Builders of indoor model aircraft and tiny pan-and-tilt mounts need a very small, light digital servo motor. It turns a control arm to the angle set by the receiver and holds it there against a pushrod. In models of this size every gram shows in the flying, so low mass comes first, then quick response even from a nearly flat cell.

The servo runs straight from one lithium cell through the receiver. It takes the usual pulse (1.5 ms neutral, every 20 ms) through a JR plug for 0.64 mm square pins at 2.54 mm pitch. It must accept spare arms with a 20-tooth spline, 3.9 mm across. Buyers use 0.8 mm pushrod wire, want a choice of radii out to at least 10 mm, and link to one, two or four sides. Use is indoors, with lint and dust but no water. Moves are short, mostly at half load or less, but an arm is sometimes blocked on a full cell.

The maker moulds small plastic parts and assembles by hand. Its presses do not fill case walls under 0.6 mm, and only its easiest-flowing plastic fills fine toothed sleeves that lie away from the gate. Ordinary moulds scatter by up to 0.1 mm; finer tools are possible but cost more.

| Target | Value |
|---|---|
| Supply | 2.8 to 4.2 V |
| Rated torque at 4.2 V | 9.8 mN m (100 g at 10 mm) |
| 60° unloaded | 0.07 s at 4.2 V, 0.09 s at 2.8 V |
| Commanded travel | at least 160° |
| Free play at the arm | at most 2° |
| Peak power | 0.88 W |
| Mass | 2.2 g; 2.9 g with lead and plug |
| Mounting | slot 16.3 × 8.5 mm, two 1.4 mm screws 19.7 mm apart |
| Length over mounting | at most 26 mm |
| Height, base to shaft tip | at most 22 mm |
| Volume | 300,000 a year |
| Shop price | about 3 dollars |

## Design

## What a flat cell and a blocked arm ask for

Two cases size the drive. At 2.8 V the shaft must still turn 60° in 0.09 s, which is 667°/s. At 4.2 V it must give 9.8 mN m, and survive full motor torque when the arm is blocked.

The power limit sets the winding: 4.2² / 20 Ω = 0.88 W, or 210 mA stalled. I choose a bought coreless motor, 4 mm across and 8 long, with 0.15 mN m at stall and 40,000 rpm free at 4.2 V. Motor and position sensor together weigh 0.72 g, so about 1.5 g is left for everything else.

The reduction is 192.3:1. At 90 per cent a stage over four stages, stall torque at the shaft is 0.15 × 192.3 × 0.656 = 18.9 mN m, nearly twice the rating. Speed at 2.8 V needs 667 / 6 × 192.3 = 21,400 rpm. With a free current of about 33 mA, the motor makes 40,000 × (2.8 − 0.66) / (4.2 − 0.66) = 24,200 rpm, which leaves some 12 per cent for gear friction.

On a full cell that winding is faster than anyone needs. The firmware therefore caps the output at 900°/s. Free running would be 1,248°/s, so the cap nearly halves the rotor's energy when an arm hits something. The firmware also releases the motor after two seconds blocked.

Above 3.9 V the firmware holds the bridge to 90 per cent duty, to leave power for the electronics. Stall torque at the shaft is then 18.9 × 0.88 = 16.6 mN m on a full cell, 1.7 times the rating, and free running is still about 1,100°/s, above the cap. Teeth, stops and ears are reckoned at the full 18.9.

## Fitting motor and sensor into a 16.3 by 8.5 slot

The body is 16 by 8.2 mm, which leaves 0.15 a side in the slot. With 0.6 walls the inside is 14.8 long. A motor lying along the body takes 9.6 with its shaft, and a 6 mm sensor beside it makes 15.6: too long. Standing upright, the motor takes 4 mm of length, and its shaft is parallel to the output, so plain spur gears do the whole job.

Motor, gear pin and output stand in line, 3.9 mm apart. The sensor sits directly under the output and measures the arm without a linkage. Its hardened 0.8 mm shaft is also the axle of the second gear and steadies the output gear from below.

## Four stages on one centre distance

Three stages would save a gear, but each would need 5.8:1. A 9-tooth pinion and 52-tooth wheel on 3.9 centres have module 0.128. The last wheel would see 18.9 / 3.32 = 5.7 N, or 20 MPa of force over width times module at a 2.2 mm face. With four stages the last is 8:23 at module 0.25: 6.5 N and 12 MPa. I take four.

The others are 9:43 and 10:42 at module 0.15, and 9:30 at module 0.2. The largest wheel is 6.65 across the tips. It runs 0.10 from the case wall, and with 0.6 walls that makes 8.05 at the upper rim; draft brings the lower rim to 8.2. The same teeth at module 0.2 would make a wheel 8.9 across, wider than the slot.

I estimate root stress at stall, with the load on one tip, at up to 34 MPa in nylon and 39 MPa in acetal. Moist nylon yields at about 45, so this needs testing.

## Nylon gears between acetal ones

All gears are injection moulded; cut metal gears do not suit a three-dollar servo. Motor pinion and output gear are acetal. The first compound gear has only 0.21 mm between tooth root and bore, at the far side of a wheel from its gates. In this shop that calls for nylon, and all three compound gears use it. Two meshes therefore run nylon on nylon, with a trace of silicone grease.

Gates sit in 0.2 mm wells under the compound wheels, so their stubs cannot scrape a neighbour. Teeth and bore lie in the same mould half to run true.

## A shaft with no ball bearings

Price and mass rule out ball bearings. The output gear, journal, stop peg and spline are one moulding. A 3.92 journal runs in a 3.96 bore in the top case; the lower end grips the sensor shaft. The gear bores have 0.02 of play on their axles.

The peg meets two lugs in the top case at 100° each way, 10° beyond the commanded travel. Contact is 0.77 by 0.9 mm at 2.75 mm radius, so a stalled motor presses with 6.9 N, or 10 MPa.

## Three mouldings round one deck

Motor and sensor enter from below and gears from above, so the case needs a deck open on both sides: a middle, a top and a bottom cover. All are nylon, drafted for a straight pull. Crush ribs hold motor and sensor, because they yield where a plain tight bore would strain the case.

The top follows the gears: a 14.7 mm shoulder, with a turret to 17.5 over the pin and output alone, instead of a full-height box. Four bought 0.8 × 12 steel screws pass through the lower pieces and form their own threads in the top. Seams lapped along most of their length keep out coarse dust.

The ears are 0.8 thick with 1.7 holes. At stall a rod 7.2 mm from the shaft pulls with 18.9 / 7.2 = 2.6 N. With the arm pointing outward, that puts 2.6 × 20.95 / 19.7 = 2.8 N across the nearer mounting screw.

## Board, wires and arms

The two-layer FR4 board is 9 by 6.8 by 0.4 and lies under the sensor. It carries a microcontroller and an H-bridge. Pads for the lead and the two motor wires are on the outer face, reachable until the cover goes on. Glue ties the lead to the board, and the notch in the cover squeezes its 0.55 mm cores to 0.45.

Four moulded nylon arms cover the linkages: single, double, cross and long. Their 0.9 holes lie at 7.2, 9.6 and 12 mm; all but the double arm have all three.

## Building and opening it

The pinion is pressed on with the motor's rear shaft end on an anvil, and the motor goes into its sleeve. The board is programmed in its panel, because the programming line also drives the bridge. Sensor and lead are soldered on outside the case. The group is pushed home and the motor wires are soldered.

The pin, three gears, washer and output gear follow from above, then grease and the top case. The controller is trimmed through a probe hole before the cover and screws close the base. Removing the screws gives access to the board again, but it also frees the top case, which must be held down meanwhile.

## Check against the brief

- Supply: 2.8 to 4.2 V by design; the low end is to be tested with the speed.
- Plug and pulse: the bought JR plug has three sockets at 2.54, met; the pulse is to be tested on a receiver.
- Torque: 9.8 mN m needs 0.078 mN m at the motor, about 60 per cent of the 0.132 at which it stalls under the duty limit, if each stage gives 90 per cent. To be tested. The winding's heat, in a steady hold and in two seconds blocked, has yet to be worked out; it may call for an earlier release when blocked, or a larger motor for the hold.
- Speed: 0.067 s at 4.2 V at the steady cap; 0.08 s at 2.8 V before gear friction. Both to be tested from rest.
- Travel: met, 180° commanded.
- Free play: estimated at 1.8°, to be tested. It needs bores within 0.01 and centres within 0.02, so the gears and bearings need the dearer moulds.
- Power: at full duty the stalled motor alone takes 0.88 W, with no margin, and the electronics would take the servo over the limit. The firmware therefore holds the bridge to 90 per cent duty while the cell is above 3.9 V, so that the stalled motor draws 0.9 × 0.88 = 0.79 W on average and leaves 0.09 W for them and for the spread of windings; it costs about 12 per cent of stall torque on a full cell and no speed at 2.8 V. Still to be measured with the electronics. Reversing at the speed cap misses the limit: 2.55 V of back-EMF adds to the cell, and 0.9 × 4.2 × (4.2 + 2.55) / 20 = 1.28 W. The firmware must slow the motor before it reverses, or cut the duty there; neither is in the design yet.
- Mass: estimated at 2.2 g, and 2.9 g with lead and plug; to be weighed.
- Mounting: met, 16 × 8.2 body and holes at 19.7.
- Length and height: met, 23 and 20 mm.
- Arms and pushrods: spline met as drawn, 20 teeth and 3.9 mm across, with a spare arm still to be tried on it; 0.8 mm wire passes the 0.9 holes as drawn, but mould scatter can use up that 0.1, so the hole pins must be sized on first shots; radii to 12 mm on one, two or four sides, met. With the 7.2 mm holes alone the four-sided arm would fall 2.8 mm short of the 10 asked, so its four blades carry the 9.6 and 12 mm holes as well, which adds about 0.05 g where that arm is fitted.
- Volume: moulded parts and bought hardware suit 300,000 a year; hand-assembly time is to be tested.
- Price: not costed. Moulded gears, plain bearings and self-threading screws serve it.

Three weak spots stay open. There is no slip clutch, so a crash loads the teeth directly; that load must be worked out, and a yielding arm added if the teeth cannot take it. The shaft has no seal, so fine dust can enter; if a run in lint and dust wears the gears or journal, the turret needs a sealing ring. Only friction in the motor and gears holds the arm once power is off; the buyer must be asked whether that is enough.

design.py (build123d, millimetres) builds the pieces and their assembly, and ends with product, the parts list, where each made piece names the folder of its shop programs. Its other words: bodies: what moves as one, the first standing still; joins: how the copies of a body hold; joints: a tree, each at 0 in the pose drawn; stops: copies that meet at the end of a range; couples: gears, screws, belts and cables; cables: drawn only; order: each copy with the way it comes from, and how far; show: about six seconds of the product at work; beside: lies by the product; in_place: wound, tied or threaded where it sits; yearly: how many are made in a year; spec: the ratings, loads, sizes and flows of such a product; drives: what moves each axis; tools: tool points with their payload.

FILE: design.py
"""RV2200 sub-micro servo, 2.2 g, with its lead, plug, arms and screws."""
from math import acos, atan2, cos, degrees, pi, radians, sin, tan

from build123d import *


# Case. Heights are from the base; x runs along the body toward the shaft.
LENGTH, WIDTH, CORNER = 16, 8.2, 0.5
WALL = 0.6  # the thinnest that nylon fills
DRAFT = 0.5
EDGE, TOP_EDGE = 0.25, 0.3  # radii of the edges
FIT = 0.05  # a side, between the parts of the case
PLAY = 0.1  # where pieces must not bind, whatever the moulds' scatter
LEAD_IN = 0.15
LOW_SEAM, HIGH_SEAM = 1.8, 10.5  # at the lead and under the ears
SHOULDER, NOSE, SLOPE_X = 14.7, 13.3, -4  # the top falls from the shoulder to the motor end
EAR_SPAN, EAR_WIDTH, EAR_THICK, EAR_SIDE, EAR_CORNER = 23, 7.7, 0.8, 9.8, 0.8
EAR_HOLE, EAR_PITCH = 1.7, 19.7
TURRET_D, LOBE_D, LOBE_BLEND, TURRET_TOP = 7.9, 4.6, 3, 17.5
RING_D, RING_TOP = 5, 17.8
BOSS_D, BOSS_LENGTH, BOSS_X, BOSS_TOP = 2.3, 2.8, -0.5, 18
DIMPLE_D, DIMPLE_DEEP, DIMPLE_X = 0.9, 0.15, -0.9
CEILING = TURRET_TOP - WALL
DECK_TOP = 9.9  # the gear deck is sunk below the seam
DECK_LOW = DECK_TOP - WALL
LIP, LIP_HIGH = 0.5, 0.5  # the cover's lips locate it and carry the board
SPIGOT_HIGH, SPIGOT_GAP = 0.4, 4.4  # the rim that locates the top case is open beside gear 1
NOTCH_WIDTH, NOTCH_DEEP = 1.8, 0.55  # the lead's way out
PINCH, PINCH_R = 0.1, 0.2  # a bead across the notch squeezes the lead against the middle case
POST_D = 1.2  # backs the motor
RIB, RIB_OUT = 0.6, 0.5
CRUSH, CRUSH_R, CRUSH_RIBS, CRUSH_ROOM = 0.05, 0.3, 6, 0.03  # ribs that yield this much a side, in a bore that is clear
BACKING_PRESS = 0.03  # two ribs of the cover press the board and the sensor on it against the deck

# Four thread-forming screws close the case from below
SCREW_D, SCREW_LENGTH, SCREW_X, SCREW_Y = 0.8, 12, 6.85, 2.9
SCREW_SEAT, SCREW_BORE, SCREW_HOLE, SCREW_PILOT, PILOT_DEEP, PILOT_END = 0.85, 1.65, 0.95, 0.62, 2.9, 0.3
PINS_MEET = (LOW_SEAM + HIGH_SEAM) / 2
FOOT_R, COLUMN_R, SCREW_BOSS_R = 1.3, 1, 0.75  # round a screw in the cover, the middle and the top

# Three parallel axes: motor, gear pin, output
CENTRES = 3.9
MOTOR_X, PIN_X, OUTPUT_X = -CENTRES, 0, CENTRES
COMMANDED, TRAVEL = 90, 100  # each way from neutral: by the controller, and to the stops

# Gear train of 192.3 : 1; a stage is (module, pinion's teeth, wheel's teeth)
# Stalled, with the whole load on one tip, nylon roots see 34 MPa at most and acetal ones 39.
# With all play taken up every contact ratio stays above 1.1, and the output's free play is 1.8 degrees.
STAGE_1, STAGE_2, STAGE_3, STAGE_4 = (0.15, 9, 43), (0.15, 10, 42), (0.2, 9, 30), (0.25, 8, 23)
PRESSURE_ANGLE, FLANK_POINTS = 20, 7
SHIFT, THINNING = 0.35, 0.05  # in modules: the pinions' shift, and each gear's half of the backlash
PINION_ADDENDUM, WHEEL_ADDENDUM, TIP_CLEARANCE = 1.3, 0.65, 0.2  # in modules, from the pitch circle and to the mate's root
PINION_ROOT_ROUND, WHEEL_ROOT_ROUND = 0.3, 0.55  # in modules: how high the round root reaches
AXLE_D, GEAR_BORE = 0.8, 0.82  # teeth this fine need precision moulds: bores within 0.01, centres within 0.02
END_PLAY, LID_PLAY = 0.04, 0.08  # between the pieces on one axle, and under the lid: 0.16 in each stack
GEAR_1_FACE, GEAR_2_FACE, GEAR_3_FACE, OUTPUT_FACE = 0.6, 0.65, 1.3, 2.2
GEAR_1_Z, GEAR_2_Z, GEAR_3_Z, OUTPUT_Z = 10.2, 11.1, 12.1, 13.7  # the wheels stay 0.14 apart wherever the end play lies
GEAR_3_TOP = 16
GATES, GATE_R, GATE_WELL, GATE_WELL_DEEP = 3, 2.05, 0.9, 0.2  # wells under each wheel take the stubs of its gates
PINION_Z, PINION_LENGTH, PINION_PRESS = 9.8, 2, 0.01  # its blind bore stops on the tip of the motor's shaft
WASHER_D, WASHER_THICK = 1.8, 0.15
PIN_LENGTH, PIN_Z, PIN_BOSS_D, PIN_PRESS, PIN_PLAY = 8, 8.9, 1.8, 0.02, 0.01  # the pin is shut in between two blind holes
PEDESTAL_D, PEDESTAL_BORE, PEDESTAL_ARC = 3.1, 1.8, 230  # gear 2 rests on it, clear of gear 1

# Output shaft
SHAFT_TOP, JOURNAL_D, JOURNAL_PLAY = 20, 3.92, 0.04
SPLINE_D, SPLINE_ROOT, SPLINE_LENGTH = 3.9, 3.65, 2
SPLINE_TEETH, SPLINE_PRESS = 20, 0.03  # the arms' sockets are this much smaller
ARM_PILOT, ARM_PILOT_DEEP = 1.1, 3.7
COLLAR_D, PEG_R, PEG_ANGLE, LUG_ANGLE, LUG_HIGH = 4.4, 3.2, 30, 30, 0.85  # collar, stop peg and its lugs, good for 85 N mm
KEY_FLAT, KEY_ROUND, KEY_DEEP = 0.6, 0.7, 2.2  # the socket for the sensor's D shaft has a round mouth; its floor stops on the shaft's tip
KEY_PRESS, KEY_RIB_R, KEY_RIB_ANGLE = 0.02, 0.1, 145  # tight all along; two crush ribs push flat against flat
RELIEF_IN, RELIEF_OUT, RELIEF_DEEP = 2.2, 4.2, 0.3  # cored ring under the gear, which takes the stubs of its gates

# Coreless motor 4 x 8; the rear end of its shaft lies open in the cap, where an anvil backs it
MOTOR_D, MOTOR_LENGTH, MOTOR_SHAFT, MOTOR_SHAFT_OUT, MOTOR_CAP = 4, 8, 0.6, 1.6, 0.3
MOTOR_NOSE, MOTOR_NOSE_HIGH, BUSH_PLAY = 1.5, 0.1, 0.02
MOTOR_BACK = DECK_LOW - MOTOR_LENGTH + MOTOR_CAP
KNURL_D, KNURL_RIDGE, KNURL_RIDGES, KNURL_FROM, KNURL_LENGTH = 0.64, 0.1, 8, 0.7, 0.6  # inside the pinion
SLEEVE_LENGTH, PINION_HOLE = 4.5, 2.2

# Potentiometer 6 x 2; it stands on the board on two feet and is soldered in by three pins
SENSOR_D, SENSOR_HIGH, SENSOR_BUSH, SENSOR_BUSH_HIGH = 6, 2, 1.7, 0.6
SENSOR_KEY, SENSOR_KEY_OUT = 1.2, 0.35
SENSOR_BACK = DECK_LOW - SENSOR_HIGH
SENSOR_FOOT, SENSOR_FOOT_ARC = 0.7, 34
LEG_WIDTH, LEG_THICK, LEG_OUT = 0.3, 0.15, 0.3

# Control board, in the case's x and y; every joint that is soldered to a wire lies on its outer face
BOARD_FROM, BOARD_TO, BOARD_WIDTH, BOARD_THICK = -1.7, 7.3, 6.8, 0.4
BOARD_Z = LOW_SEAM + LIP_HIGH
LEAD_PAD_X, LEAD_PAD_PITCH = 3.4, 0.9  # three flat pads for the lead
MOTOR_PAD_X, MOTOR_PAD_Y, MOTOR_PAD_LENGTH = -0.7, 1.2, 1  # two flat pads for the motor's wires
SENSOR_PAD_X, SENSOR_PAD_PITCH, LEG_HOLE = 6.2, 1, 0.5
FINE_WIRE, FINE_BEND = 0.25, 0.75  # the motor's wires

CORE_D = 0.55
LEAD_Z = LOW_SEAM - NOTCH_DEEP / 2
LEAD_FALL = (BOARD_Z - CORE_D / 2 - LEAD_Z) / (SCREW_X - LEAD_PAD_X)  # from its pads to its notch
LEAD_WAY = [(11.5, 0, 1.9, -35), (16, 1.2, 3.2, -70), (21.6, 3, 5.5, -120), (28.6, 3.1, 8, -175), (35.2, 1.6, 9.5, -230),
            (41.3, -3.1, 9.5, -275), (48.6, -9.4, 7, -315), (52.7, -17.9, 4, -335), (56.6, -29.6, 1.5, -330),
            (58.7, -40.9, 1.6, -295), (60, -48.5, 3, -230), (60.4, -53.5, 3.3, -165)]
GLUE_X, GLUE_LENGTH, GLUE_WIDTH, GLUE_HIGH = 5.8, 2, 2.8, 1.3  # bonds the lead to the board, and is a knot behind the notch

# JR plug for three 0.64 square pins at 2.54
PLUG_LENGTH, PLUG_WIDTH, PLUG_THICK, PLUG_PITCH, PLUG_KEY, PLUG_NOSE = 14.5, 8, 2.6, 2.54, 0.6, 0.7
SOCKET, SOCKET_END, SOCKET_MOUTH, CONTACT, CONTACT_SHEET = 1.8, 13.7, 0.9, 1.7, 0.2
LATCH_FROM, WINDOW_FROM, WINDOW_TO, LATCH_SLIT = 6, 8.9, 11.2, 0.25
CRIMP_FROM, CRIMP_D = 2, 1.3
PLUG_AT, PLUG_TURN, PLUG_ROLL = (60.3, -60.4), -92, 32

HUB_D, HUB_HIGH, ARM_THICK, ARM_WIDTH, ARM_SCREW_HOLE = 5.3, 2.8, 0.8, 3.4, 1.6
LINK_HOLE, LINK_FIRST, LINK_PITCH, ARM_TIP = 0.9, 7.2, 2.4, 1.9
LOOSE_SCREW_D, LOOSE_SCREW_LENGTH, WASHER_HEAD_D, WASHER_HEAD_THICK = 1.4, 4, 3.6, 0.3
BLUNT_POINT = 0.25  # leaves the arm's screw two diameters of full thread in the shaft
HEAD_RATIO, HEAD_HIGH_RATIO, POINT_RATIO, PITCH_RATIO = 1.9, 0.83, 0.8, 0.45  # of a tapping screw's diameter

UP = (Align.CENTER, Align.CENTER, Align.MIN)
DOWN = (Align.CENTER, Align.CENTER, Align.MAX)
SCREWS = [(i * SCREW_X, j * SCREW_Y) for i in (-1, 1) for j in (-1, 1)]
ROW = (-1, 0, 1)
MOTOR_PADS = [(MOTOR_PAD_X, k * MOTOR_PAD_Y) for k in (-1, 1)]
SENSOR_PADS = [(SENSOR_PAD_X, k * SENSOR_PAD_PITCH) for k in ROW]
INNER_LENGTH, INNER_WIDTH = LENGTH - 2 * WALL, WIDTH - 2 * WALL


def level(z):
    return Plane.XY.offset(z)


def polar(r, angle):
    return r * cos(angle), r * sin(angle)


def lead_height(x):
    return LEAD_Z + LEAD_FALL * (SCREW_X - x)


def drafted(outline, low, high, angle=DRAFT):
    """An outline at the height low, drawn to the height high; it narrows on the way if the angle is positive."""
    with BuildPart(mode=Mode.PRIVATE) as prism:
        extrude(level(low) * outline, amount=high - low, dir=(0, 0, 1))
        sides = [face for face in prism.faces() if abs(face.normal_at().Z) < 0.5]
        draft(sides, level(low), angle if high > low else -angle)
    return prism.part


def all_round(tooth, count):
    return Face(Wire([edge.rotate(Axis.Z, 360 * k / count) for k in range(count) for edge in tooth.edges()]))


def involute(angle):
    return tan(angle) - angle


def teeth_outline(module, teeth, shift, tip, root, root_round):
    """Involute teeth with round roots, the first pointing along +x."""
    alpha = radians(PRESSURE_ANGLE)
    pitch = module * teeth / 2
    thick = module * (pi / 2 + 2 * shift * tan(alpha) - THINNING)

    def half(r):
        return thick / (2 * pitch) + involute(alpha) - involute(acos(min(pitch * cos(alpha) / r, 1)))

    step, foot = 2 * pi / teeth, root + root_round * module
    flank = [foot + (tip - foot) * k / (FLANK_POINTS - 1) for k in range(FLANK_POINTS)]
    with BuildLine(mode=Mode.PRIVATE) as tooth:
        Spline(*[polar(r, -half(r)) for r in flank])
        Line(polar(tip, -half(tip)), polar(tip, half(tip)))
        Spline(*[polar(r, half(r)) for r in reversed(flank)])
        ThreePointArc(polar(foot, half(foot)), polar(root, step / 2), polar(foot, step - half(foot)))
    return all_round(tooth, teeth)


def tip_radii(stage):
    """Of a stage's pinion and wheel."""
    module, pinion, wheel = stage
    return module * (pinion / 2 + PINION_ADDENDUM), module * (wheel / 2 + WHEEL_ADDENDUM)


def pinion_outline(stage):
    (module, pinion, _), (tip, mate) = stage, tip_radii(stage)
    return teeth_outline(module, pinion, SHIFT, tip, CENTRES - mate - TIP_CLEARANCE * module, PINION_ROOT_ROUND)


def wheel_outline(stage):
    """Shifted so that it meshes with its pinion on the case's centres."""
    (module, pinion, wheel), (mate, tip) = stage, tip_radii(stage)
    alpha = radians(PRESSURE_ANGLE)
    working = acos(module * (pinion + wheel) / 2 * cos(alpha) / CENTRES)
    shifts = (involute(working) - involute(alpha)) * (pinion + wheel) / (2 * tan(alpha))
    return teeth_outline(module, wheel, shifts - SHIFT, tip, CENTRES - mate - TIP_CLEARANCE * module, WHEEL_ROOT_ROUND)


def spline_outline(press=0):
    """The servo spline, 3.9 across with 20 rounded teeth: the shaft, or an arm's socket."""
    step, tip, root = 2 * pi / SPLINE_TEETH, (SPLINE_D - press) / 2, (SPLINE_ROOT - press) / 2
    middle = (tip + root) / 2
    with BuildLine(mode=Mode.PRIVATE) as tooth:
        ThreePointArc(polar(middle, -step / 4), polar(tip, 0), polar(middle, step / 4))
        ThreePointArc(polar(middle, step / 4), polar(root, step / 2), polar(middle, 3 * step / 4))
    return all_round(tooth, SPLINE_TEETH)


def key_outline(press=0):
    """The sensor's shaft with its flat, or its socket."""
    with BuildSketch(mode=Mode.PRIVATE) as outline:
        Circle((AXLE_D - press) / 2)
        with Locations((KEY_FLAT - (AXLE_D + press) / 2, 0)):
            Rectangle(AXLE_D, AXLE_D, align=(Align.MIN, Align.CENTER), mode=Mode.SUBTRACT)
    return outline.sketch


def ribbed_bore(d, length):
    """The room for a body of diameter d, from z = 0 upward: a bore with crush ribs and a lead-in."""
    with BuildPart(mode=Mode.PRIVATE) as bore:
        with BuildSketch():
            Circle(d / 2 + CRUSH_ROOM)
            with PolarLocations(d / 2 - CRUSH + CRUSH_R, CRUSH_RIBS, start_angle=180 / CRUSH_RIBS):
                Circle(CRUSH_R, mode=Mode.SUBTRACT)
        extrude(amount=length)
        Cone(d / 2 + LEAD_IN, d / 2 - LEAD_IN, 2 * LEAD_IN, align=UP)
    return bore.part


def room_outline(length, width, boss_r):
    """The inside of the case, less a boss in each corner."""
    with BuildSketch(mode=Mode.PRIVATE) as outline:
        Rectangle(length, width)
        for x, y in SCREWS:
            with Locations((x + boss_r * x / SCREW_X, y + boss_r * y / SCREW_Y)):
                RectangleRounded(4 * boss_r, 4 * boss_r, boss_r, mode=Mode.SUBTRACT)
    return outline.sketch


def turret_outline(inset):
    """The turret over the output gear and its lobe over the gear pin."""
    big, small, blend = TURRET_D / 2 - inset, LOBE_D / 2 - inset, LOBE_BLEND + inset
    to_big, to_small = big + blend, small + blend
    angle = acos((to_small ** 2 + CENTRES ** 2 - to_big ** 2) / (2 * to_small * CENTRES))
    pin, output = Vector(PIN_X, 0), Vector(OUTPUT_X, 0)
    centre = pin + Vector(polar(to_small, angle))
    a, b = pin + (centre - pin) * small / to_small, output + (centre - output) * big / to_big
    with BuildSketch(mode=Mode.PRIVATE) as outline:
        with BuildLine():
            ThreePointArc(a, (PIN_X - small, 0), (a.X, -a.Y))
            RadiusArc((a.X, -a.Y), (b.X, -b.Y), blend)
            ThreePointArc((b.X, -b.Y), (OUTPUT_X + big, 0), b)
            RadiusArc(b, a, blend)
        make_face()
    return outline.sketch


def sector_outline(inner, outer, start, end):
    with BuildSketch(mode=Mode.PRIVATE) as outline:
        with BuildLine():
            angles = [radians(a) for a in (start, (start + end) / 2, end)]
            ThreePointArc(*[polar(inner, a) for a in angles])
            ThreePointArc(*[polar(outer, a) for a in angles])
            Line(polar(inner, angles[0]), polar(outer, angles[0]))
            Line(polar(inner, angles[2]), polar(outer, angles[2]))
        make_face()
    return outline.sketch


def slope_plane(inset):
    fall = Vector(NOSE - SHOULDER, 0, SLOPE_X + LENGTH / 2).normalized()
    return Plane(origin=(SLOPE_X, 0, SHOULDER), x_dir=(0, 1, 0), z_dir=fall).offset(-inset)


def make_top_case():
    with BuildPart() as room:
        add(drafted(room_outline(INNER_LENGTH, INNER_WIDTH, SCREW_BOSS_R), HIGH_SEAM, SHOULDER - WALL))
        split(bisect_by=slope_plane(WALL), keep=Keep.BOTTOM)
        add(drafted(turret_outline(WALL), SHOULDER - WALL, CEILING))
        fillet(room.edges().group_by(Axis.Z)[-1], PLAY)

    with BuildPart() as top:
        with BuildSketch(level(HIGH_SEAM)):
            RectangleRounded(LENGTH, WIDTH, CORNER)
        extrude(amount=SHOULDER - HIGH_SEAM, taper=DRAFT)
        split(bisect_by=slope_plane(0), keep=Keep.BOTTOM)
        crease = top.edges().sort_by_distance((SLOPE_X, 0, SHOULDER))[0]
        fillet([edge for edge in top.edges() if edge.bounding_box().min.Z > NOSE - EDGE and edge != crease], TOP_EDGE)

        # turret, with the ring round the shaft and the boss over the pin
        add(drafted(turret_outline(0), SHOULDER - TOP_EDGE, TURRET_TOP))
        fillet(top.edges().group_by(Axis.Z)[-1], TOP_EDGE)
        with Locations((OUTPUT_X, 0, TURRET_TOP)):
            Cylinder(RING_D / 2, RING_TOP - TURRET_TOP, align=UP)
        with BuildSketch(level(TURRET_TOP)):
            with Locations((BOSS_X, 0)):
                SlotOverall(BOSS_LENGTH, BOSS_D)
        extrude(amount=BOSS_TOP - TURRET_TOP)
        fillet(top.edges().group_by(Axis.Z)[-1], LEAD_IN)
        with Locations((DIMPLE_X, 0, BOSS_TOP)):
            Cylinder(DIMPLE_D / 2, DIMPLE_DEEP, align=DOWN, mode=Mode.SUBTRACT)

        # ears
        with BuildSketch(level(HIGH_SEAM)) as ears:
            with BuildLine():
                for side in (-1, 1):
                    ThreePointArc((side * EAR_SIDE, -EAR_WIDTH / 2), (side * EAR_SPAN / 2, 0), (side * EAR_SIDE, EAR_WIDTH / 2))
                    Line((-EAR_SIDE, side * EAR_WIDTH / 2), (EAR_SIDE, side * EAR_WIDTH / 2))
            make_face()
            fillet(ears.vertices(), EAR_CORNER)
            with GridLocations(EAR_PITCH, 0, 2, 1):
                Circle(EAR_HOLE / 2, mode=Mode.SUBTRACT)
        extrude(amount=EAR_THICK)
        root = LENGTH / 2 - (EAR_THICK + 2 * EDGE) * tan(radians(DRAFT))
        with BuildSketch(Plane.XZ):  # a cove where each ear meets the body
            for side in (-1, 1):
                with Locations((side * root, HIGH_SEAM + EAR_THICK)):
                    Rectangle(2 * EDGE, 2 * EDGE)
                    with Locations((side * EDGE, EDGE)):
                        Circle(EDGE, mode=Mode.SUBTRACT)
        extrude(amount=WIDTH / 2 - CORNER, both=True)
        add(room.part, mode=Mode.SUBTRACT)

        # the output's bearing, the seat of the gear pin, the stops and the screws' pilot holes
        with Locations(Location((OUTPUT_X, 0, CEILING), (180, 0, 0))):
            CounterSinkHole((JOURNAL_D + JOURNAL_PLAY) / 2, (JOURNAL_D + JOURNAL_PLAY) / 2 + LEAD_IN / 2, RING_TOP - CEILING, 90)
        with Locations((PIN_X, 0, CEILING)):
            Cylinder(PIN_BOSS_D / 2, CEILING - GEAR_3_TOP - LID_PLAY, align=DOWN)
        with Locations(Location((PIN_X, 0, GEAR_3_TOP + LID_PLAY), (180, 0, 0))):
            CounterSinkHole((AXLE_D + PIN_PLAY) / 2, AXLE_D / 2 + LEAD_IN, PIN_Z + PIN_LENGTH + PLAY - GEAR_3_TOP, 90)
        with BuildSketch(level(CEILING)):
            with Locations((OUTPUT_X, 0)):
                stop = TRAVEL + PEG_ANGLE / 2
                for start in (stop, -stop - LUG_ANGLE):
                    add(sector_outline(COLLAR_D / 2 + PLAY, (TURRET_D - WALL) / 2, start, start + LUG_ANGLE))
        extrude(amount=-LUG_HIGH)
        with Locations(*[Location((x, y, HIGH_SEAM), (180, 0, 0)) for x, y in SCREWS]):
            CounterSinkHole(SCREW_PILOT / 2, SCREW_D / 2 + FIT / 2, PILOT_DEEP - PILOT_END, 90)
        with Locations(*[(x, y, HIGH_SEAM + PILOT_DEEP) for x, y in SCREWS]):
            Cone(SCREW_PILOT / 2, SCREW_PILOT / 4, PILOT_END, align=DOWN, mode=Mode.SUBTRACT)
    return top.part


def make_middle_case():
    with BuildPart() as sleeve:  # holds the motor against the deck
        with BuildSketch(mode=Mode.PRIVATE) as ring:
            with Locations((MOTOR_X, 0)):
                Circle(MOTOR_D / 2 + CRUSH_ROOM + RIB)
                Rectangle(RIB, WIDTH - WALL)
        add(drafted(ring.sketch, DECK_LOW, DECK_LOW - SLEEVE_LENGTH))
        with Locations((MOTOR_X, 0, DECK_LOW - SLEEVE_LENGTH)):
            add(ribbed_bore(MOTOR_D, SLEEVE_LENGTH), mode=Mode.SUBTRACT)

    with BuildPart() as seat:  # holds the sensor and the foot of the pin
        with BuildSketch(level(SENSOR_BACK)):
            with Locations((OUTPUT_X, 0)):
                Circle(SENSOR_D / 2 + RIB)
                Rectangle(SENSOR_D / 2 + RIB, WIDTH - WALL, align=(Align.MIN, Align.CENTER))
                Rectangle(SENSOR_D / 2, WIDTH - WALL)
            with Locations((PIN_X, 0)):
                Circle(PIN_BOSS_D / 2)
        extrude(amount=SENSOR_HIGH)
        with Locations((OUTPUT_X, 0, SENSOR_BACK)):
            add(ribbed_bore(SENSOR_D, SENSOR_HIGH), mode=Mode.SUBTRACT)
        with Locations((OUTPUT_X + SENSOR_D / 2, 0, DECK_LOW)):
            Box(2 * (SENSOR_KEY_OUT + FIT / 2), SENSOR_KEY + FIT, SENSOR_HIGH, align=DOWN, mode=Mode.SUBTRACT)

    length, width, corner = INNER_LENGTH - 2 * FIT, INNER_WIDTH - 2 * FIT, SCREW_BOSS_R + 2 * FIT
    with BuildPart() as spigot:  # stands up into the top case
        extrude(level(HIGH_SEAM) * room_outline(length, width, corner), amount=SPIGOT_HIGH)
        chamfer(spigot.edges().group_by(Axis.Z)[-1], LEAD_IN)
        with Locations((PIN_X, 0, HIGH_SEAM)):
            Box(SPIGOT_GAP, WIDTH, SPIGOT_HIGH, align=UP, mode=Mode.SUBTRACT)

    with BuildPart() as tray:  # the room over the deck, widened round gear 1
        with BuildSketch(level(DECK_TOP)):
            add(room_outline(length - 2 * LIP, width - 2 * LIP, corner + LIP))
            with Locations((PIN_X, 0)):
                Circle(INNER_WIDTH / 2 - (HIGH_SEAM - LOW_SEAM) * tan(radians(DRAFT)))
        extrude(amount=HIGH_SEAM + SPIGOT_HIGH - DECK_TOP)

    with BuildPart() as middle:
        with BuildSketch(level(LOW_SEAM)):
            RectangleRounded(LENGTH, WIDTH, CORNER)
        extrude(amount=HIGH_SEAM - LOW_SEAM, taper=DRAFT)
        add(drafted(room_outline(INNER_LENGTH, INNER_WIDTH, COLUMN_R), LOW_SEAM, DECK_LOW), mode=Mode.SUBTRACT)
        add([sleeve.part, seat.part, spigot.part])
        add(tray.part, mode=Mode.SUBTRACT)

        # ribs keep the board down, and two of them reach past its end
        end, over_board = BOARD_FROM - PLAY, BOARD_Z + BOARD_THICK + PLAY
        for x, length, foot in ((end, 2 * RIB, over_board), (SCREW_X - COLUMN_R, 2 * RIB, over_board), (end - RIB / 2, RIB, BOARD_Z + PLAY)):
            for side in (-1, 1):
                with BuildSketch(mode=Mode.PRIVATE) as rib:
                    with Locations((x, side * (INNER_WIDTH - RIB_OUT / 2) / 2)):
                        Rectangle(length, 1.5 * RIB_OUT)
                add(drafted(rib.sketch, DECK_LOW, foot))

        # gear deck
        with Locations((PIN_X, 0, DECK_TOP)):
            Cylinder(PIN_BOSS_D / 2, GEAR_1_Z - END_PLAY - DECK_TOP, align=UP)
        with Locations((PIN_X, 0, GEAR_1_Z - END_PLAY)):
            CounterSinkHole((AXLE_D - PIN_PRESS) / 2, AXLE_D / 2 + LEAD_IN / 2, GEAR_1_Z - END_PLAY - PIN_Z, 90)
        with BuildSketch(level(DECK_TOP)):
            with Locations((OUTPUT_X, 0)):
                add(sector_outline(PEDESTAL_BORE / 2 + FIT, PEDESTAL_D / 2, -PEDESTAL_ARC / 2, PEDESTAL_ARC / 2))
        extrude(amount=GEAR_2_Z - END_PLAY - DECK_TOP)
        with BuildSketch(level(DECK_TOP)):
            with Locations((MOTOR_X, 0)):
                Circle(PINION_HOLE / 2)
            with Locations((OUTPUT_X, 0)):
                Circle(PEDESTAL_BORE / 2)
        extrude(amount=-WALL, mode=Mode.SUBTRACT)

        # two core pins meet halfway up each screw hole
        reach = HIGH_SEAM - PINS_MEET
        narrow, wide = SCREW_HOLE / 2 - FIT / 2, SCREW_HOLE / 2 - FIT / 2 + reach * tan(radians(DRAFT))
        with Locations(*[(x, y, PINS_MEET) for x, y in SCREWS]):
            Cone(narrow, wide, reach, align=UP, mode=Mode.SUBTRACT)
            Cone(wide, narrow, reach, align=DOWN, mode=Mode.SUBTRACT)
    return middle.part


def make_bottom_cover():
    lip_length, lip_width = INNER_LENGTH - 2 * FIT, INNER_WIDTH - 2 * FIT
    with BuildPart() as hollow:
        with Locations((0, 0, WALL)):
            Box(lip_length - 2 * LIP, lip_width - 2 * LIP, LOW_SEAM + LIP_HIGH, align=UP)
        fillet(hollow.edges().group_by(Axis.Z)[0], EDGE)
        extrude(room_outline(LENGTH, WIDTH, FOOT_R), amount=WALL + LOW_SEAM + LIP_HIGH, mode=Mode.INTERSECT)

    with BuildPart() as cover:
        with BuildSketch(mode=Mode.PRIVATE) as base:
            RectangleRounded(LENGTH, WIDTH, CORNER)
        add(drafted(base.sketch, LOW_SEAM, 0, 2 * DRAFT))
        fillet(cover.edges().group_by(Axis.Z)[0], LEAD_IN)

        # lips, hollow, the motor's post and the ribs under the sensor's feet
        with BuildSketch(level(LOW_SEAM)):
            add(room_outline(lip_length, lip_width, FOOT_R))
        extrude(amount=LIP_HIGH)
        chamfer(cover.edges().group_by(Axis.Z)[-1], LEAD_IN / 2)
        add(hollow.part, mode=Mode.SUBTRACT)
        with Locations((MOTOR_X, 0, WALL)):
            Cylinder(POST_D / 2, MOTOR_BACK - PLAY - FIT - WALL, align=UP)
        with BuildSketch(level(WALL)):
            with Locations((OUTPUT_X, 0)):
                Rectangle(RIB, lip_width - LIP)
                Rectangle(RIB, SENSOR_D - 2 * SENSOR_FOOT, mode=Mode.SUBTRACT)
        extrude(amount=BOARD_Z + BACKING_PRESS - WALL)

        with Locations((LENGTH / 2 - WALL, 0, LOW_SEAM - NOTCH_DEEP)):
            Box(2 * (WALL + LIP), NOTCH_WIDTH, NOTCH_DEEP + LIP_HIGH, align=UP, mode=Mode.SUBTRACT)
        with Locations(((LENGTH - WALL) / 2, 0, LOW_SEAM - NOTCH_DEEP + PINCH - PINCH_R)):
            Cylinder(PINCH_R, NOTCH_WIDTH, rotation=(90, 0, 0))
        with Locations(*[Location((x, y, 0), (180, 0, 0)) for x, y in SCREWS]):
            CounterBoreHole(SCREW_HOLE / 2, SCREW_BORE / 2, SCREW_SEAT, LOW_SEAM)
    return cover.part


def compound_gear(driven, driving, face, height, turn=0):
    """A wheel of one stage, turned by so many of its teeth, under the pinion of the next."""
    with BuildPart() as gear:
        extrude(Rot(0, 0, turn * 360 / driven[2]) * wheel_outline(driven), amount=face)
        extrude(level(face) * pinion_outline(driving), amount=height - face)
        with Locations(Rot(180, 0, 0)):
            CounterSinkHole(GEAR_BORE / 2, GEAR_BORE / 2 + LEAD_IN / 2, height, 90)
        with PolarLocations(GATE_R, GATES):
            Cone(GATE_WELL / 2, (GATE_WELL - GATE_WELL_DEEP) / 2, GATE_WELL_DEEP, align=UP, mode=Mode.SUBTRACT)
    return gear.part


def make_first_gear():
    return compound_gear(STAGE_1, STAGE_2, GEAR_1_FACE, GEAR_3_Z - END_PLAY - GEAR_1_Z)


def make_second_gear():
    return compound_gear(STAGE_2, STAGE_3, GEAR_2_FACE, OUTPUT_Z - WASHER_THICK - END_PLAY - GEAR_2_Z, turn=0.5)


def make_third_gear():
    return compound_gear(STAGE_3, STAGE_4, GEAR_3_FACE, GEAR_3_TOP - GEAR_3_Z)


def make_motor_pinion():
    with BuildPart() as pinion:
        extrude(pinion_outline(STAGE_1), amount=PINION_LENGTH)
        with Locations(Rot(180, 0, 0)):
            CounterSinkHole((MOTOR_SHAFT - PINION_PRESS) / 2, MOTOR_SHAFT / 2 + FIT, DECK_LOW + MOTOR_SHAFT_OUT - PINION_Z, 90)
    return pinion.part


def make_output_gear():
    collar, top = CEILING - LID_PLAY - OUTPUT_Z, SHAFT_TOP - OUTPUT_Z
    with BuildPart() as splines:
        extrude(level(top - SPLINE_LENGTH) * spline_outline(), amount=SPLINE_LENGTH)
        with Locations((0, 0, top)):
            Cone(SPLINE_D / 2 + SPLINE_LENGTH - EDGE, SPLINE_D / 2 - EDGE, SPLINE_LENGTH, align=DOWN, mode=Mode.INTERSECT)

    with BuildPart() as gear:
        extrude(wheel_outline(STAGE_4), amount=OUTPUT_FACE)
        with Locations((0, 0, OUTPUT_FACE)):
            Cylinder(COLLAR_D / 2, collar - OUTPUT_FACE, align=UP)
            Cylinder(JOURNAL_D / 2, top - SPLINE_LENGTH - OUTPUT_FACE, align=UP)
        extrude(level(OUTPUT_FACE) * sector_outline(JOURNAL_D / 2, PEG_R, -PEG_ANGLE / 2, PEG_ANGLE / 2), amount=collar - OUTPUT_FACE, dir=(0, 0, 1))
        add(splines.part)
        with Locations((0, 0, top)):
            CounterSinkHole(ARM_PILOT / 2, LOOSE_SCREW_D / 2, ARM_PILOT_DEEP, 90)
        with BuildSketch(level(KEY_ROUND)):
            add(key_outline(KEY_PRESS))
            with Locations(*[polar(AXLE_D / 2 - CRUSH + KEY_RIB_R, radians(side * KEY_RIB_ANGLE)) for side in (-1, 1)]):
                Circle(KEY_RIB_R, mode=Mode.SUBTRACT)
        extrude(amount=KEY_DEEP - KEY_ROUND, mode=Mode.SUBTRACT)
        with Locations(Rot(180, 0, 0)):
            CounterSinkHole((AXLE_D - KEY_PRESS) / 2, AXLE_D / 2 + PLAY, KEY_ROUND, 90)
        with BuildSketch(Plane.XZ):
            with Locations(((RELIEF_IN + RELIEF_OUT) / 4, 0)):
                RectangleRounded((RELIEF_OUT - RELIEF_IN) / 2, 2 * RELIEF_DEEP, EDGE)
        revolve(axis=Axis.Z, mode=Mode.SUBTRACT)
    return gear.part


def arm(blades, holes, tapered=False):
    """An arm on its outer face, hub up, with so many holes in each blade."""
    end = LINK_FIRST + (holes - 1) * LINK_PITCH + ARM_TIP - ARM_WIDTH / 2
    with BuildPart() as horn:
        with BuildSketch():
            Circle(HUB_D / 2)
            with PolarLocations(0, blades):
                if tapered:
                    lean = acos((HUB_D - ARM_WIDTH) / 2 / end)
                    (x0, y0), (x1, y1) = polar(HUB_D / 2, lean), polar(ARM_WIDTH / 2, lean)
                    Polygon((x0, y0), (x0, -y0), (end + x1, -y1), (end + x1, y1), align=None)
                else:
                    Rectangle(end, ARM_WIDTH, align=(Align.MIN, Align.CENTER))
                with Locations((end, 0)):
                    Circle(ARM_WIDTH / 2)
                with Locations(*[(LINK_FIRST + k * LINK_PITCH, 0) for k in range(holes)]):
                    Circle(LINK_HOLE / 2, mode=Mode.SUBTRACT)
        extrude(amount=ARM_THICK)
        with Locations((0, 0, ARM_THICK)):
            Cylinder(HUB_D / 2, HUB_HIGH - ARM_THICK, align=UP)
        fillet(horn.edges().group_by(Axis.Z)[-1], LEAD_IN)
        extrude(level(HUB_HIGH - SPLINE_LENGTH) * spline_outline(SPLINE_PRESS), amount=SPLINE_LENGTH, mode=Mode.SUBTRACT)
        with Locations((0, 0, HUB_HIGH)):
            CounterSinkHole(ARM_SCREW_HOLE / 2, SPLINE_D / 2 + FIT, HUB_HIGH, 90)
    return horn.part


def make_single_arm():
    return arm(1, 3)


def make_double_arm():
    return arm(2, 2)


def make_cross_arm():
    return arm(4, 3)


def make_long_arm():
    return arm(2, 3, tapered=True)


def make_control_board():
    with BuildPart() as board:
        with BuildSketch():
            add(room_outline(2 * BOARD_TO, BOARD_WIDTH, COLUMN_R + PLAY))
            split(bisect_by=Plane.YZ.offset(BOARD_FROM))
            with Locations(*SENSOR_PADS):
                Circle(LEG_HOLE / 2, mode=Mode.SUBTRACT)
        extrude(amount=BOARD_THICK)
    return board.part


def make_motor_can():
    with BuildPart() as can:
        Cylinder(MOTOR_D / 2, MOTOR_LENGTH, align=DOWN)
        fillet(can.edges().group_by(Axis.Z)[-1], EDGE)
        Cylinder(MOTOR_NOSE / 2, MOTOR_NOSE_HIGH, align=UP)
        with Locations((0, 0, -MOTOR_LENGTH)):
            Cylinder(MOTOR_D / 2 - EDGE, MOTOR_CAP, align=UP, mode=Mode.SUBTRACT)  # the brush cap lies inside the rim
        with Locations((0, 0, MOTOR_NOSE_HIGH)):
            Cylinder((MOTOR_SHAFT + BUSH_PLAY) / 2, MOTOR_LENGTH, align=DOWN, mode=Mode.SUBTRACT)
    return can.part


def make_motor_rotor():
    with BuildPart() as rotor:
        with Locations((0, 0, MOTOR_SHAFT_OUT)):
            Cylinder(MOTOR_SHAFT / 2, MOTOR_SHAFT_OUT + DECK_LOW - MOTOR_BACK - PLAY, align=DOWN)
        chamfer(rotor.edges().group_by(Axis.Z)[-1], FIT)
        with BuildSketch(level(KNURL_FROM)):
            with PolarLocations(KNURL_D / 2 - KNURL_RIDGE, KNURL_RIDGES):
                RegularPolygon(KNURL_RIDGE, 4)
        extrude(amount=KNURL_LENGTH)
    return rotor.part


def make_sensor_body():
    with BuildPart() as body:
        Cylinder(SENSOR_D / 2, SENSOR_HIGH, align=DOWN)
        chamfer(body.edges().group_by(Axis.Z)[-1], LEAD_IN)
        Cylinder(SENSOR_BUSH / 2, SENSOR_BUSH_HIGH, align=UP)
        with Locations((SENSOR_D / 2, 0, -LEAD_IN)):
            Box(2 * SENSOR_KEY_OUT, SENSOR_KEY, SENSOR_HIGH - LEAD_IN, align=DOWN)
        with Locations((0, 0, SENSOR_BUSH_HIGH)):
            Cylinder((AXLE_D + BUSH_PLAY) / 2, SENSOR_BUSH_HIGH + SENSOR_HIGH - EDGE, align=DOWN, mode=Mode.SUBTRACT)
        with BuildSketch(level(-SENSOR_HIGH)):  # feet
            for middle in (-90, 90):
                add(sector_outline(SENSOR_D / 2 - SENSOR_FOOT, SENSOR_D / 2 - FIT, middle - SENSOR_FOOT_ARC / 2, middle + SENSOR_FOOT_ARC / 2))
        extrude(amount=SENSOR_BACK - BOARD_Z - BOARD_THICK, dir=(0, 0, -1))
        with Locations(*[(x - OUTPUT_X, y, -SENSOR_HIGH) for x, y in SENSOR_PADS]):  # pins, the wiper's in the middle
            Box(LEG_THICK, LEG_WIDTH, SENSOR_BACK - BOARD_Z + LEG_OUT, align=DOWN)
    return body.part


def make_sensor_shaft():
    foot, tip = EDGE + BUSH_PLAY - SENSOR_HIGH, OUTPUT_Z + KEY_DEEP - DECK_LOW
    key = OUTPUT_Z + KEY_ROUND - PLAY - DECK_LOW
    with BuildPart() as shaft:
        with Locations((0, 0, foot)):
            Cylinder(AXLE_D / 2, key - foot, align=UP)
        extrude(level(key) * key_outline(), amount=tip - key)
        chamfer(shaft.edges().group_by(Axis.Z)[-1], FIT)
    return shaft.part


def make_gear_pin():
    with BuildPart() as pin:
        Cylinder(AXLE_D / 2, PIN_LENGTH, align=UP)
        chamfer(pin.edges().filter_by(GeomType.CIRCLE), AXLE_D / 10)
    return pin.part


def make_thrust_washer():
    with BuildPart() as washer:
        Cylinder(WASHER_D / 2, WASHER_THICK, align=UP)
        Hole((AXLE_D + FIT) / 2)
    return washer.part


def tapping_screw(d, length, point, washer=0):
    """A cross-recessed pan-head screw for plastics; its head bears on z = 0."""
    head, high = HEAD_RATIO * d, HEAD_HIGH_RATIO * d
    with BuildPart() as screw:
        Cylinder(head / 2, high, align=UP)
        fillet(screw.edges().group_by(Axis.Z)[-1], high / 2)
        if washer:
            Cylinder(washer / 2, WASHER_HEAD_THICK, align=UP)
        Cylinder(d / 2, length - point, align=DOWN)
        with Locations((0, 0, -length)):
            Cone((d - point) / 2, d / 2, point, align=UP)
        with BuildSketch(Plane.XZ):
            Polygon((-d / 2, high), (-d / 8, high / 3), (d / 8, high / 3), (d / 2, high), align=None)
        recess = extrude(amount=d / 10, both=True, mode=Mode.SUBTRACT)
        add(recess, rotation=(0, 0, 90), mode=Mode.SUBTRACT)
    return screw.part


def make_case_screw():
    return tapping_screw(SCREW_D, SCREW_LENGTH, POINT_RATIO * SCREW_D)


def make_mounting_screw():
    return tapping_screw(LOOSE_SCREW_D, LOOSE_SCREW_LENGTH, POINT_RATIO * LOOSE_SCREW_D)


def make_arm_screw():
    return tapping_screw(LOOSE_SCREW_D, LOOSE_SCREW_LENGTH, BLUNT_POINT, WASHER_HEAD_D)


def make_plug_housing():
    """The wires enter at x = 0; the latches are on top, the two keying bevels below."""
    with BuildPart() as plug:
        Box(PLUG_LENGTH, PLUG_WIDTH, PLUG_THICK, align=(Align.MIN, Align.CENTER, Align.CENTER))
        chamfer(plug.edges().filter_by(Axis.Z).group_by(Axis.X)[-1], PLUG_NOSE)
        with BuildSketch(Plane.YZ):
            with Locations((-PLUG_WIDTH / 2, -PLUG_THICK / 2), (PLUG_WIDTH / 2, -PLUG_THICK / 2)):
                RegularPolygon(PLUG_KEY, 4)
            with GridLocations(PLUG_PITCH, 0, 3, 1):
                Rectangle(SOCKET_MOUTH, SOCKET_MOUTH)
        extrude(amount=PLUG_LENGTH, mode=Mode.SUBTRACT)
        with BuildSketch(Plane.YZ):
            with GridLocations(PLUG_PITCH, 0, 3, 1):
                Rectangle(SOCKET, SOCKET)
        extrude(amount=SOCKET_END, mode=Mode.SUBTRACT)
        with BuildSketch():
            with GridLocations(0, PLUG_PITCH, 1, 3):
                with Locations(((LATCH_FROM + WINDOW_TO) / 2, 0)):
                    Rectangle(WINDOW_TO - LATCH_FROM, SOCKET)
                with Locations(((LATCH_FROM + WINDOW_FROM) / 2, 0)):
                    Rectangle(WINDOW_FROM - LATCH_FROM, SOCKET - 2 * LATCH_SLIT, mode=Mode.SUBTRACT)
        extrude(amount=PLUG_THICK, mode=Mode.SUBTRACT)
        with Locations(((LATCH_FROM + WINDOW_TO) / 2, 0, PLUG_THICK / 2)):
            with GridLocations(0, PLUG_WIDTH, 1, 2):  # the side walls are lower beside the outer latches
                Box(WINDOW_TO - LATCH_FROM, PLUG_WIDTH - 2 * PLUG_PITCH - SOCKET, LATCH_SLIT, align=DOWN, mode=Mode.SUBTRACT)
        with Locations((WINDOW_FROM - LATCH_SLIT, 0, SOCKET / 2)):
            with GridLocations(0, PLUG_PITCH, 1, 3):
                Box(2 * LATCH_SLIT, SOCKET - 2 * LATCH_SLIT, LATCH_SLIT, align=DOWN)  # barbs behind the contacts
    return plug.part


def make_plug_contact():
    # the two leaves inside that grip a 0.64 pin are undrawn
    with BuildPart() as contact:
        with BuildSketch(Plane.YZ.offset(WINDOW_FROM + FIT)):
            RectangleRounded(CONTACT, CONTACT, CONTACT_SHEET)
            Rectangle(SOCKET_MOUTH, SOCKET_MOUTH, mode=Mode.SUBTRACT)
        extrude(amount=SOCKET_END - WINDOW_FROM - 2 * FIT)
        with Locations(((WINDOW_FROM + WINDOW_TO) / 2, 0, CONTACT / 2)):
            Box(LATCH_SLIT, CONTACT, CONTACT_SHEET, align=DOWN, mode=Mode.SUBTRACT)  # the gap between its two folds
        with Locations(((WINDOW_FROM + WINDOW_TO) / 2, 0, CONTACT / 2)):
            with GridLocations(0, CONTACT, 1, 2):  # the front fold is narrower
                Box(SOCKET_END - WINDOW_FROM, 2 * LATCH_SLIT, LATCH_SLIT, align=(Align.MIN, Align.CENTER, Align.MAX), mode=Mode.SUBTRACT)
        with Locations((CRIMP_FROM, 0, -CONTACT / 2)):
            Box(WINDOW_FROM + FIT - CRIMP_FROM, CRIMP_D, 2 * CONTACT_SHEET, align=(Align.MIN, Align.CENTER, Align.MIN))
        with BuildSketch(Plane.YZ.offset(CRIMP_FROM)):
            Circle(CRIMP_D / 2)
            Circle(CORE_D / 2, mode=Mode.SUBTRACT)
        extrude(amount=LATCH_FROM - CRIMP_FROM)
    return contact.part


def make_lead_glue():
    with BuildPart() as glue:
        Box(GLUE_LENGTH, GLUE_WIDTH, GLUE_HIGH, align=DOWN)
        fillet(glue.edges().group_by(Axis.Z)[0], EDGE)
        with BuildSketch(Plane.YZ):
            with Locations((0, lead_height(GLUE_X) - BOARD_Z)):
                SlotOverall(3 * CORE_D + FIT, CORE_D + FIT)
        extrude(amount=GLUE_LENGTH, dir=(1, 0, -LEAD_FALL), both=True, mode=Mode.SUBTRACT)
        with Locations(*[(x - GLUE_X, y) for x, y in SENSOR_PADS]):  # it covers the sensor's joints
            Cylinder(LEG_HOLE / 2, LEG_OUT, align=DOWN, mode=Mode.SUBTRACT)
    return glue.part


def hub_up(x, y, turn):
    return Pos(x, y, 0) * Rot(0, 0, turn)


def hub_down(x, y, turn):
    return Pos(x, y, HUB_HIGH) * Rot(0, 0, turn) * Rot(180, 0, 0)


def lying(x, y, turn, head=HEAD_RATIO * LOOSE_SCREW_D, point=POINT_RATIO * LOOSE_SCREW_D):
    """A loose screw on the rim of its head and the end of its shank."""
    lean = atan2((head - LOOSE_SCREW_D) / 2, LOOSE_SCREW_LENGTH - point)
    return Pos(x, y, head / 2 * cos(lean)) * Rot(0, 0, turn) * Rot(0, degrees(lean) - 90, 0)

PLUG_Z = (PLUG_WIDTH / 2 - PLUG_KEY) * sin(radians(PLUG_ROLL)) + PLUG_THICK / 2 * cos(radians(PLUG_ROLL))
PLUG = Pos(*PLUG_AT, PLUG_Z) * Rot(0, 0, PLUG_TURN) * Rot(PLUG_ROLL, 0, 0)

if __name__ == "__main__":
    case_screw, mounting_screw, contact = make_case_screw(), make_mounting_screw(), make_plug_contact()
    assembly = Compound(children=[
        Location() * make_middle_case(),  # Middle case-1
        Location() * make_top_case(),  # Top case-1
        Location() * make_bottom_cover(),  # Bottom cover-1
        *[Location((x, y, SCREW_SEAT), (180, 0, 0)) * case_screw for x, y in SCREWS],  # Case screw
        Pos(MOTOR_X, 0, DECK_LOW) * make_motor_can(),  # Motor can-1
        Pos(MOTOR_X, 0, DECK_LOW) * make_motor_rotor(),  # Motor rotor-1
        Pos(MOTOR_X, 0, PINION_Z) * make_motor_pinion(),  # Motor pinion-1
        Pos(PIN_X, 0, PIN_Z) * make_gear_pin(),  # Gear pin-1
        Pos(PIN_X, 0, GEAR_1_Z) * make_first_gear(),  # First gear-1
        Pos(OUTPUT_X, 0, GEAR_2_Z) * make_second_gear(),  # Second gear-1
        Pos(PIN_X, 0, GEAR_3_Z) * make_third_gear(),  # Third gear-1
        Pos(OUTPUT_X, 0, OUTPUT_Z - WASHER_THICK) * make_thrust_washer(),  # Thrust washer-1
        Pos(OUTPUT_X, 0, OUTPUT_Z) * make_output_gear(),  # Output gear-1
        Pos(OUTPUT_X, 0, DECK_LOW) * make_sensor_body(),  # Sensor body-1
        Pos(OUTPUT_X, 0, DECK_LOW) * make_sensor_shaft(),  # Sensor shaft-1
        Pos(0, 0, BOARD_Z) * make_control_board(),  # Control board-1
        Pos(GLUE_X, 0, BOARD_Z) * make_lead_glue(),  # Lead glue-1
        PLUG * make_plug_housing(),  # Plug housing-1
        *[PLUG * Pos(0, k * PLUG_PITCH, 0) * contact for k in ROW],  # Plug contact
        hub_up(17.9, -13.8, 207) * make_single_arm(),  # Single arm-1
        hub_down(13.5, -24.3, 44) * make_double_arm(),  # Double arm-1
        hub_up(39, -29, 40) * make_cross_arm(),  # Cross arm-1
        hub_down(15.6, -39.4, 84) * make_long_arm(),  # Long arm-1
        lying(11.6, -41, 92) * mounting_screw,  # Mounting screw-1
        lying(23.5, -41.8, 18) * mounting_screw,  # Mounting screw-2
        lying(20, -42.3, 230, WASHER_HEAD_D, BLUNT_POINT) * make_arm_screw(),  # Arm screw-1
    ])


def wire(d, colour, points):
    """A wire through points of the case, each with the way that it runs there."""
    points = [Vector(p) for p in points]
    legs = [(b - a).normalized() for a, b in zip(points, points[1:])]
    ways = [legs[0], *[(a + b).normalized() for a, b in zip(legs, legs[1:])], legs[-1]]
    return {"d": d, "finish": f"{colour} plastic", "through": [["case", [round(v, 2) for v in p], [round(v, 2) for v in w]] for p, w in zip(points, ways)]}


def lead_core(k):
    """Core k of the ribbon, from its pad under the board to its contact in the plug."""
    points = [(LEAD_PAD_X, k * LEAD_PAD_PITCH, lead_height(LEAD_PAD_X))]
    points += [(x, k * CORE_D, lead_height(x)) for x in (GLUE_X - GLUE_LENGTH / 2, GLUE_X + GLUE_LENGTH / 2)]
    points += [(x, k * CORE_D, LEAD_Z) for x in (INNER_LENGTH / 2, LENGTH / 2 + WALL)]
    middle = [Vector(LENGTH / 2, 0, LEAD_Z), *[Vector(p[:3]) for p in LEAD_WAY], PLUG.position]
    for before, here, after, (*_, twist) in zip(middle, middle[1:], middle[2:], LEAD_WAY):
        along = (after - before).normalized()
        across = Vector(0, 0, 1).cross(along).normalized()
        points.append(here + (across * cos(radians(twist)) + along.cross(across) * sin(radians(twist))) * k * CORE_D)
    return points + [(PLUG * Pos(x, -k * PLUG_PITCH, 0)).position for x in (0, CRIMP_FROM, LATCH_FROM - 1)]


def bend(centre, radius, start, toward):
    """A quarter turn of a wire about centre, from the direction start to the direction toward."""
    return [centre + (start * cos(radians(a)) + toward * sin(radians(a))) * radius for a in (0, 45, 90)]


def motor_wire(k):
    """From the motor's cap under its rim, and up in an S to lie on its pad."""
    along, down = Vector(1, 0, 0), Vector(0, 0, -1)
    y, low, high = k * MOTOR_PAD_Y, MOTOR_BACK - FINE_BEND, BOARD_Z - FINE_WIRE / 2
    swing = acos(1 - (high - low) / (2 * FINE_BEND))
    heel = MOTOR_PAD_X - MOTOR_PAD_LENGTH / 4
    rise = [(FINE_BEND * sin(a), FINE_BEND * (1 - cos(a))) for a in (0, swing / 2, swing)]
    points = bend(Vector(MOTOR_X + FINE_BEND, y, MOTOR_BACK), FINE_BEND, -along, down)
    points += [(heel - 2 * rise[-1][0] + dx, y, low + dz) for dx, dz in rise]
    points += [(heel - dx, y, high - dz) for dx, dz in reversed(rise[:-1])]
    return points + [(MOTOR_PAD_X + MOTOR_PAD_LENGTH / 4, y, high)]


def moulded(folder, material, finish):
    return {"folder": folder, "material": material, "finish": finish}


def hinge(name, moves, x, z):
    return {"name": name, "type": "hinge", "on": "case", "moves": moves, "at": [x, 0, z], "axis": [0, 0, 1]}


def mesh(follows, drive, stage, pinion, wheel):
    return {"follows": follows, "drive": drive, "ratio": -stage[2] / stage[1], "between": [pinion, wheel]}


def put(copies, way, travel):
    return {"put": copies, "from": way, "travel": travel}


MOTOR = "coreless motor 4 x 8, knurled through shaft 0.6, 4.2 V, 20 ohm, 40000 rpm, 0.15 mN m at stall"
SENSOR = "servo potentiometer 6 x 2 with board feet and pins, 5k linear, 280 deg, hardened stainless D shaft 0.8"
JR_PLUG = "JR servo plug, 3 sockets at 2.54, 2 A, crimped to the lead"
BLACK, WHITE, ACETAL = "#1c1a1a plastic", "white plastic", "acetal (POM)"
ABOVE, BELOW = [0, 0, 1], [0, 0, -1]
ACCESSORIES = ["Single arm-1", "Cross arm-1", "Mounting screw-1", "Mounting screw-2", "Arm screw-1", "Double arm-1", "Long arm-1"]

product = {
    "name": "RV2200 sub-micro servo, 2.2 g",
    "yearly": 300000,
    "pieces": {
        "Top case": moulded("top_case", "PA6", BLACK),
        "Middle case": moulded("middle_case", "PA6", BLACK),
        "Bottom cover": moulded("bottom_cover", "PA6", BLACK),
        "Motor pinion": moulded("motor_pinion", ACETAL, WHITE),
        "First gear": moulded("first_gear", "PA6", WHITE),  # the compound gears are nylon, which fills their slim pinions; they run in grease
        "Second gear": moulded("second_gear", "PA6", WHITE),
        "Third gear": moulded("third_gear", "PA6", WHITE),
        "Output gear": moulded("output_gear", ACETAL, WHITE),
        "Single arm": moulded("single_arm", "PA6", WHITE),
        "Double arm": moulded("double_arm", "PA6", WHITE),
        "Cross arm": moulded("cross_arm", "PA6", WHITE),
        "Long arm": moulded("long_arm", "PA6", WHITE),
        "Control board": {"folder": "control_board", "material": "FR4", "finish": "green plastic"},
        "Motor can": {"bought": MOTOR, "material": "steel, nickel plated", "finish": "nickel", "grams": 0.53},
        "Motor rotor": {"bought": MOTOR, "material": "stainless steel", "finish": "steel", "grams": 0.02},
        "Sensor body": {"bought": SENSOR, "material": "bakelite", "finish": "dark green plastic", "grams": 0.14},
        "Sensor shaft": {"bought": SENSOR, "material": "stainless steel 420, hardened", "finish": "steel", "grams": 0.03},
        "Gear pin": {"bought": "ISO2338 0.8x8"},
        "Thrust washer": {"bought": "nylon shim washer 0.85 x 1.8 x 0.15", "material": "PA6", "finish": WHITE, "grams": 0.001},
        "Case screw": {"bought": "TAPPING 0.8x12"},
        "Mounting screw": {"bought": "TAPPING 1.4x4", "finish": "nickel"},
        "Arm screw": {"bought": "washer-head tapping screw 1.4 x 4, blunt point", "material": "steel", "finish": "nickel", "grams": 0.1,
                      "threads": [{"male": True, "d": LOOSE_SCREW_D, "pitch": -round(PITCH_RATIO * LOOSE_SCREW_D, 2),
                                   "from": [0, 0, 0], "to": [0, 0, -LOOSE_SCREW_LENGTH]}]},
        "Lead glue": {"bought": "UV-curing wire-tacking adhesive, one dab", "material": "acrylic", "finish": "#d8c890 plastic", "grams": 0.006},
        "Plug housing": {"bought": JR_PLUG, "material": "PBT", "finish": BLACK, "grams": 0.2},
        "Plug contact": {"bought": JR_PLUG, "material": "brass, gold plated", "finish": "gold", "grams": 0.05},
    },
    "bodies": {
        "case": ["Middle case-1"],
        "output shaft": ["Output gear-1", "Sensor shaft-1", "Thrust washer-1"],
        "third gear": ["Third gear-1"],
        "second gear": ["Second gear-1"],
        "first gear": ["First gear-1"],
        "rotor": ["Motor rotor-1", "Motor pinion-1"],
    },
    "joins": [
        ["Motor pinion-1", "Motor rotor-1", "press"],  # on the knurl, down to the floor of its bore
        ["Motor can-1", "Middle case-1", "press"],  # on crush ribs; the cover's post backs it
        ["Sensor body-1", "Middle case-1", "press"],  # keyed, on crush ribs; the cover backs its feet through the board
        ["Sensor body-1", "Control board-1", "solder"],
        ["Gear pin-1", "Middle case-1", "press"],
        ["Output gear-1", "Sensor shaft-1", "press"],  # down to the socket's floor, which leaves gear 2 its end play; the lid keeps it on
        ["Lead glue-1", "Control board-1", "glue"],
    ],
    "joints": [
        {**hinge("output", "output shaft", OUTPUT_X, CEILING), "range": [-TRAVEL, TRAVEL]},  # stop to stop
        hinge("gear 3", "third gear", PIN_X, GEAR_3_Z),
        hinge("gear 2", "second gear", OUTPUT_X, GEAR_2_Z),
        hinge("gear 1", "first gear", PIN_X, GEAR_1_Z),
        hinge("motor", "rotor", MOTOR_X, DECK_LOW),
    ],
    "stops": [{"joint": "output", "at": end, "between": ["Output gear-1", "Top case-1"]} for end in (-TRAVEL, TRAVEL)],
    "couples": [
        mesh("gear 3", "output", STAGE_4, "Third gear-1", "Output gear-1"),
        mesh("gear 2", "gear 3", STAGE_3, "Second gear-1", "Third gear-1"),
        mesh("gear 1", "gear 2", STAGE_2, "First gear-1", "Second gear-1"),
        mesh("motor", "gear 1", STAGE_1, "Motor pinion-1", "First gear-1"),
    ],
    # At 4.2 V it is rated 0.10 kg cm, and takes 0.07 s for 60 degrees unloaded (0.09 s at 2.8 V).
    # Peak on that full cell: 0.15 mN m x 192.3 x 0.9 a stage, with teeth and bearings greased, x 0.88 for U1's limit on duty.
    "drives": [{"joint": "output", "by": ["Motor can-1", "Motor rotor-1"], "rated": 0.0098, "peak": 0.0166, "speed": 857, "brake": False}],
    "tools": [{"on": "Output gear-1", "at": [OUTPUT_X + LINK_FIRST + LINK_PITCH, 0, SHAFT_TOP + ARM_THICK], "payload_kg": 0.1}],
    # One rail: 2.8 to 4.2 V from the receiver's lithium cell, 210 mA at stall, by the red and brown cores to J1.
    # Command: the pulse comes by the orange core to J1 and through R1 to the capture input of U1.
    # Motor: H-bridge U2 (1.8 A) by the red and blue wires from M1. Sensor: its three pins stand in RV1, the wiper goes to the ADC of U1.
    # There is no brake, fan or stop button. The cell's protection lies in the model, outside the servo.
    # U1 is trimmed to its own clock and sensor once the gears are in, and aims no further than 90 degrees, ten short of a stop.
    # U1's program turns the shaft at 900 degrees a second at most, which spares the teeth on a full cell
    # U1's program lets the bridge go when the pulses stop, or when the shaft is blocked for two seconds
    # U1's program holds the bridge to 90 per cent duty while the cell is above 3.9 V, so that a stalled motor draws 0.79 W
    "cables": [
        *[wire(CORE_D, colour, lead_core(k)) for k, colour in zip(ROW, ("#f07818", "#c0201c", "#5a2a1c"))],
        *[wire(FINE_WIRE, colour, motor_wire(k)) for k, colour in ((-1, "blue"), (1, "red"))],
    ],
    "order": [
        {"put": ["Middle case-1"]},
        {"group": "motor", "steps": [{"put": ["Motor can-1", "Motor rotor-1"]}, put(["Motor pinion-1"], ABOVE, 3)]},  # the shaft stands on an anvil
        put(["@motor"], BELOW, 12),
        {"group": "sensor", "steps": [  # sensor and lead are soldered to the board outside the case
            {"put": ["Control board-1"]},  # programmed in its panel, with no motor on it: the programming line also drives the bridge
            put(["Sensor body-1", "Sensor shaft-1"], ABOVE, 3),
            {"put": ["Lead glue-1"], "in_place": "poured"}]},
        put(["@sensor"], BELOW, 16),  # pushed home under the sensor's feet; then the motor's two wires are soldered to the board's outer face
        put(["Gear pin-1"], ABOVE, 8),  # then a trace of silicone grease on the pin and the sensor's shaft
        put(["First gear-1"], ABOVE, 8),
        put(["Second gear-1"], ABOVE, 8),
        put(["Third gear-1"], ABOVE, 8),
        put(["Thrust washer-1"], ABOVE, 6),
        put(["Output gear-1"], ABOVE, 6),  # with the board backed from below
        put(["Top case-1"], ABOVE, 12),  # after a trace of grease on the teeth and the journal
        put(["Bottom cover-1"], BELOW, 4),  # after U1's running program is trimmed through the probe hole TP3 in the board's outer face
        put([f"Case screw-{k + 1}" for k in range(len(SCREWS))], BELOW, 14),
        put(["Plug housing-1", "Plug contact-1", "Plug contact-2", "Plug contact-3"], ABOVE, 10),  # it comes crimped to the lead
        *[put([name], ABOVE, 10) for name in ACCESSORIES],
    ],
    "beside": ACCESSORIES,
    "show": [
        {"move": {"output": COMMANDED}, "seconds": 1},
        {"move": {"output": -COMMANDED}, "seconds": 2},
        {"move": {"output": COMMANDED / 2}, "seconds": 1.2},
        {"move": {"output": -COMMANDED / 2}, "seconds": 1},
        {"move": {"output": 0}, "seconds": 0.8},
    ],
    "spec": {"grams": 2.9, "volts": 4.2, "watts": 0.88, "loads": [{"joint": "output", "newton_metres": 0.0098}],
             "work": [{"drive": "motor", "by": "motor", "out": "output", "travel": 2 * TRAVEL, "newtons": 9.8, "rated": 0.15}]},
}
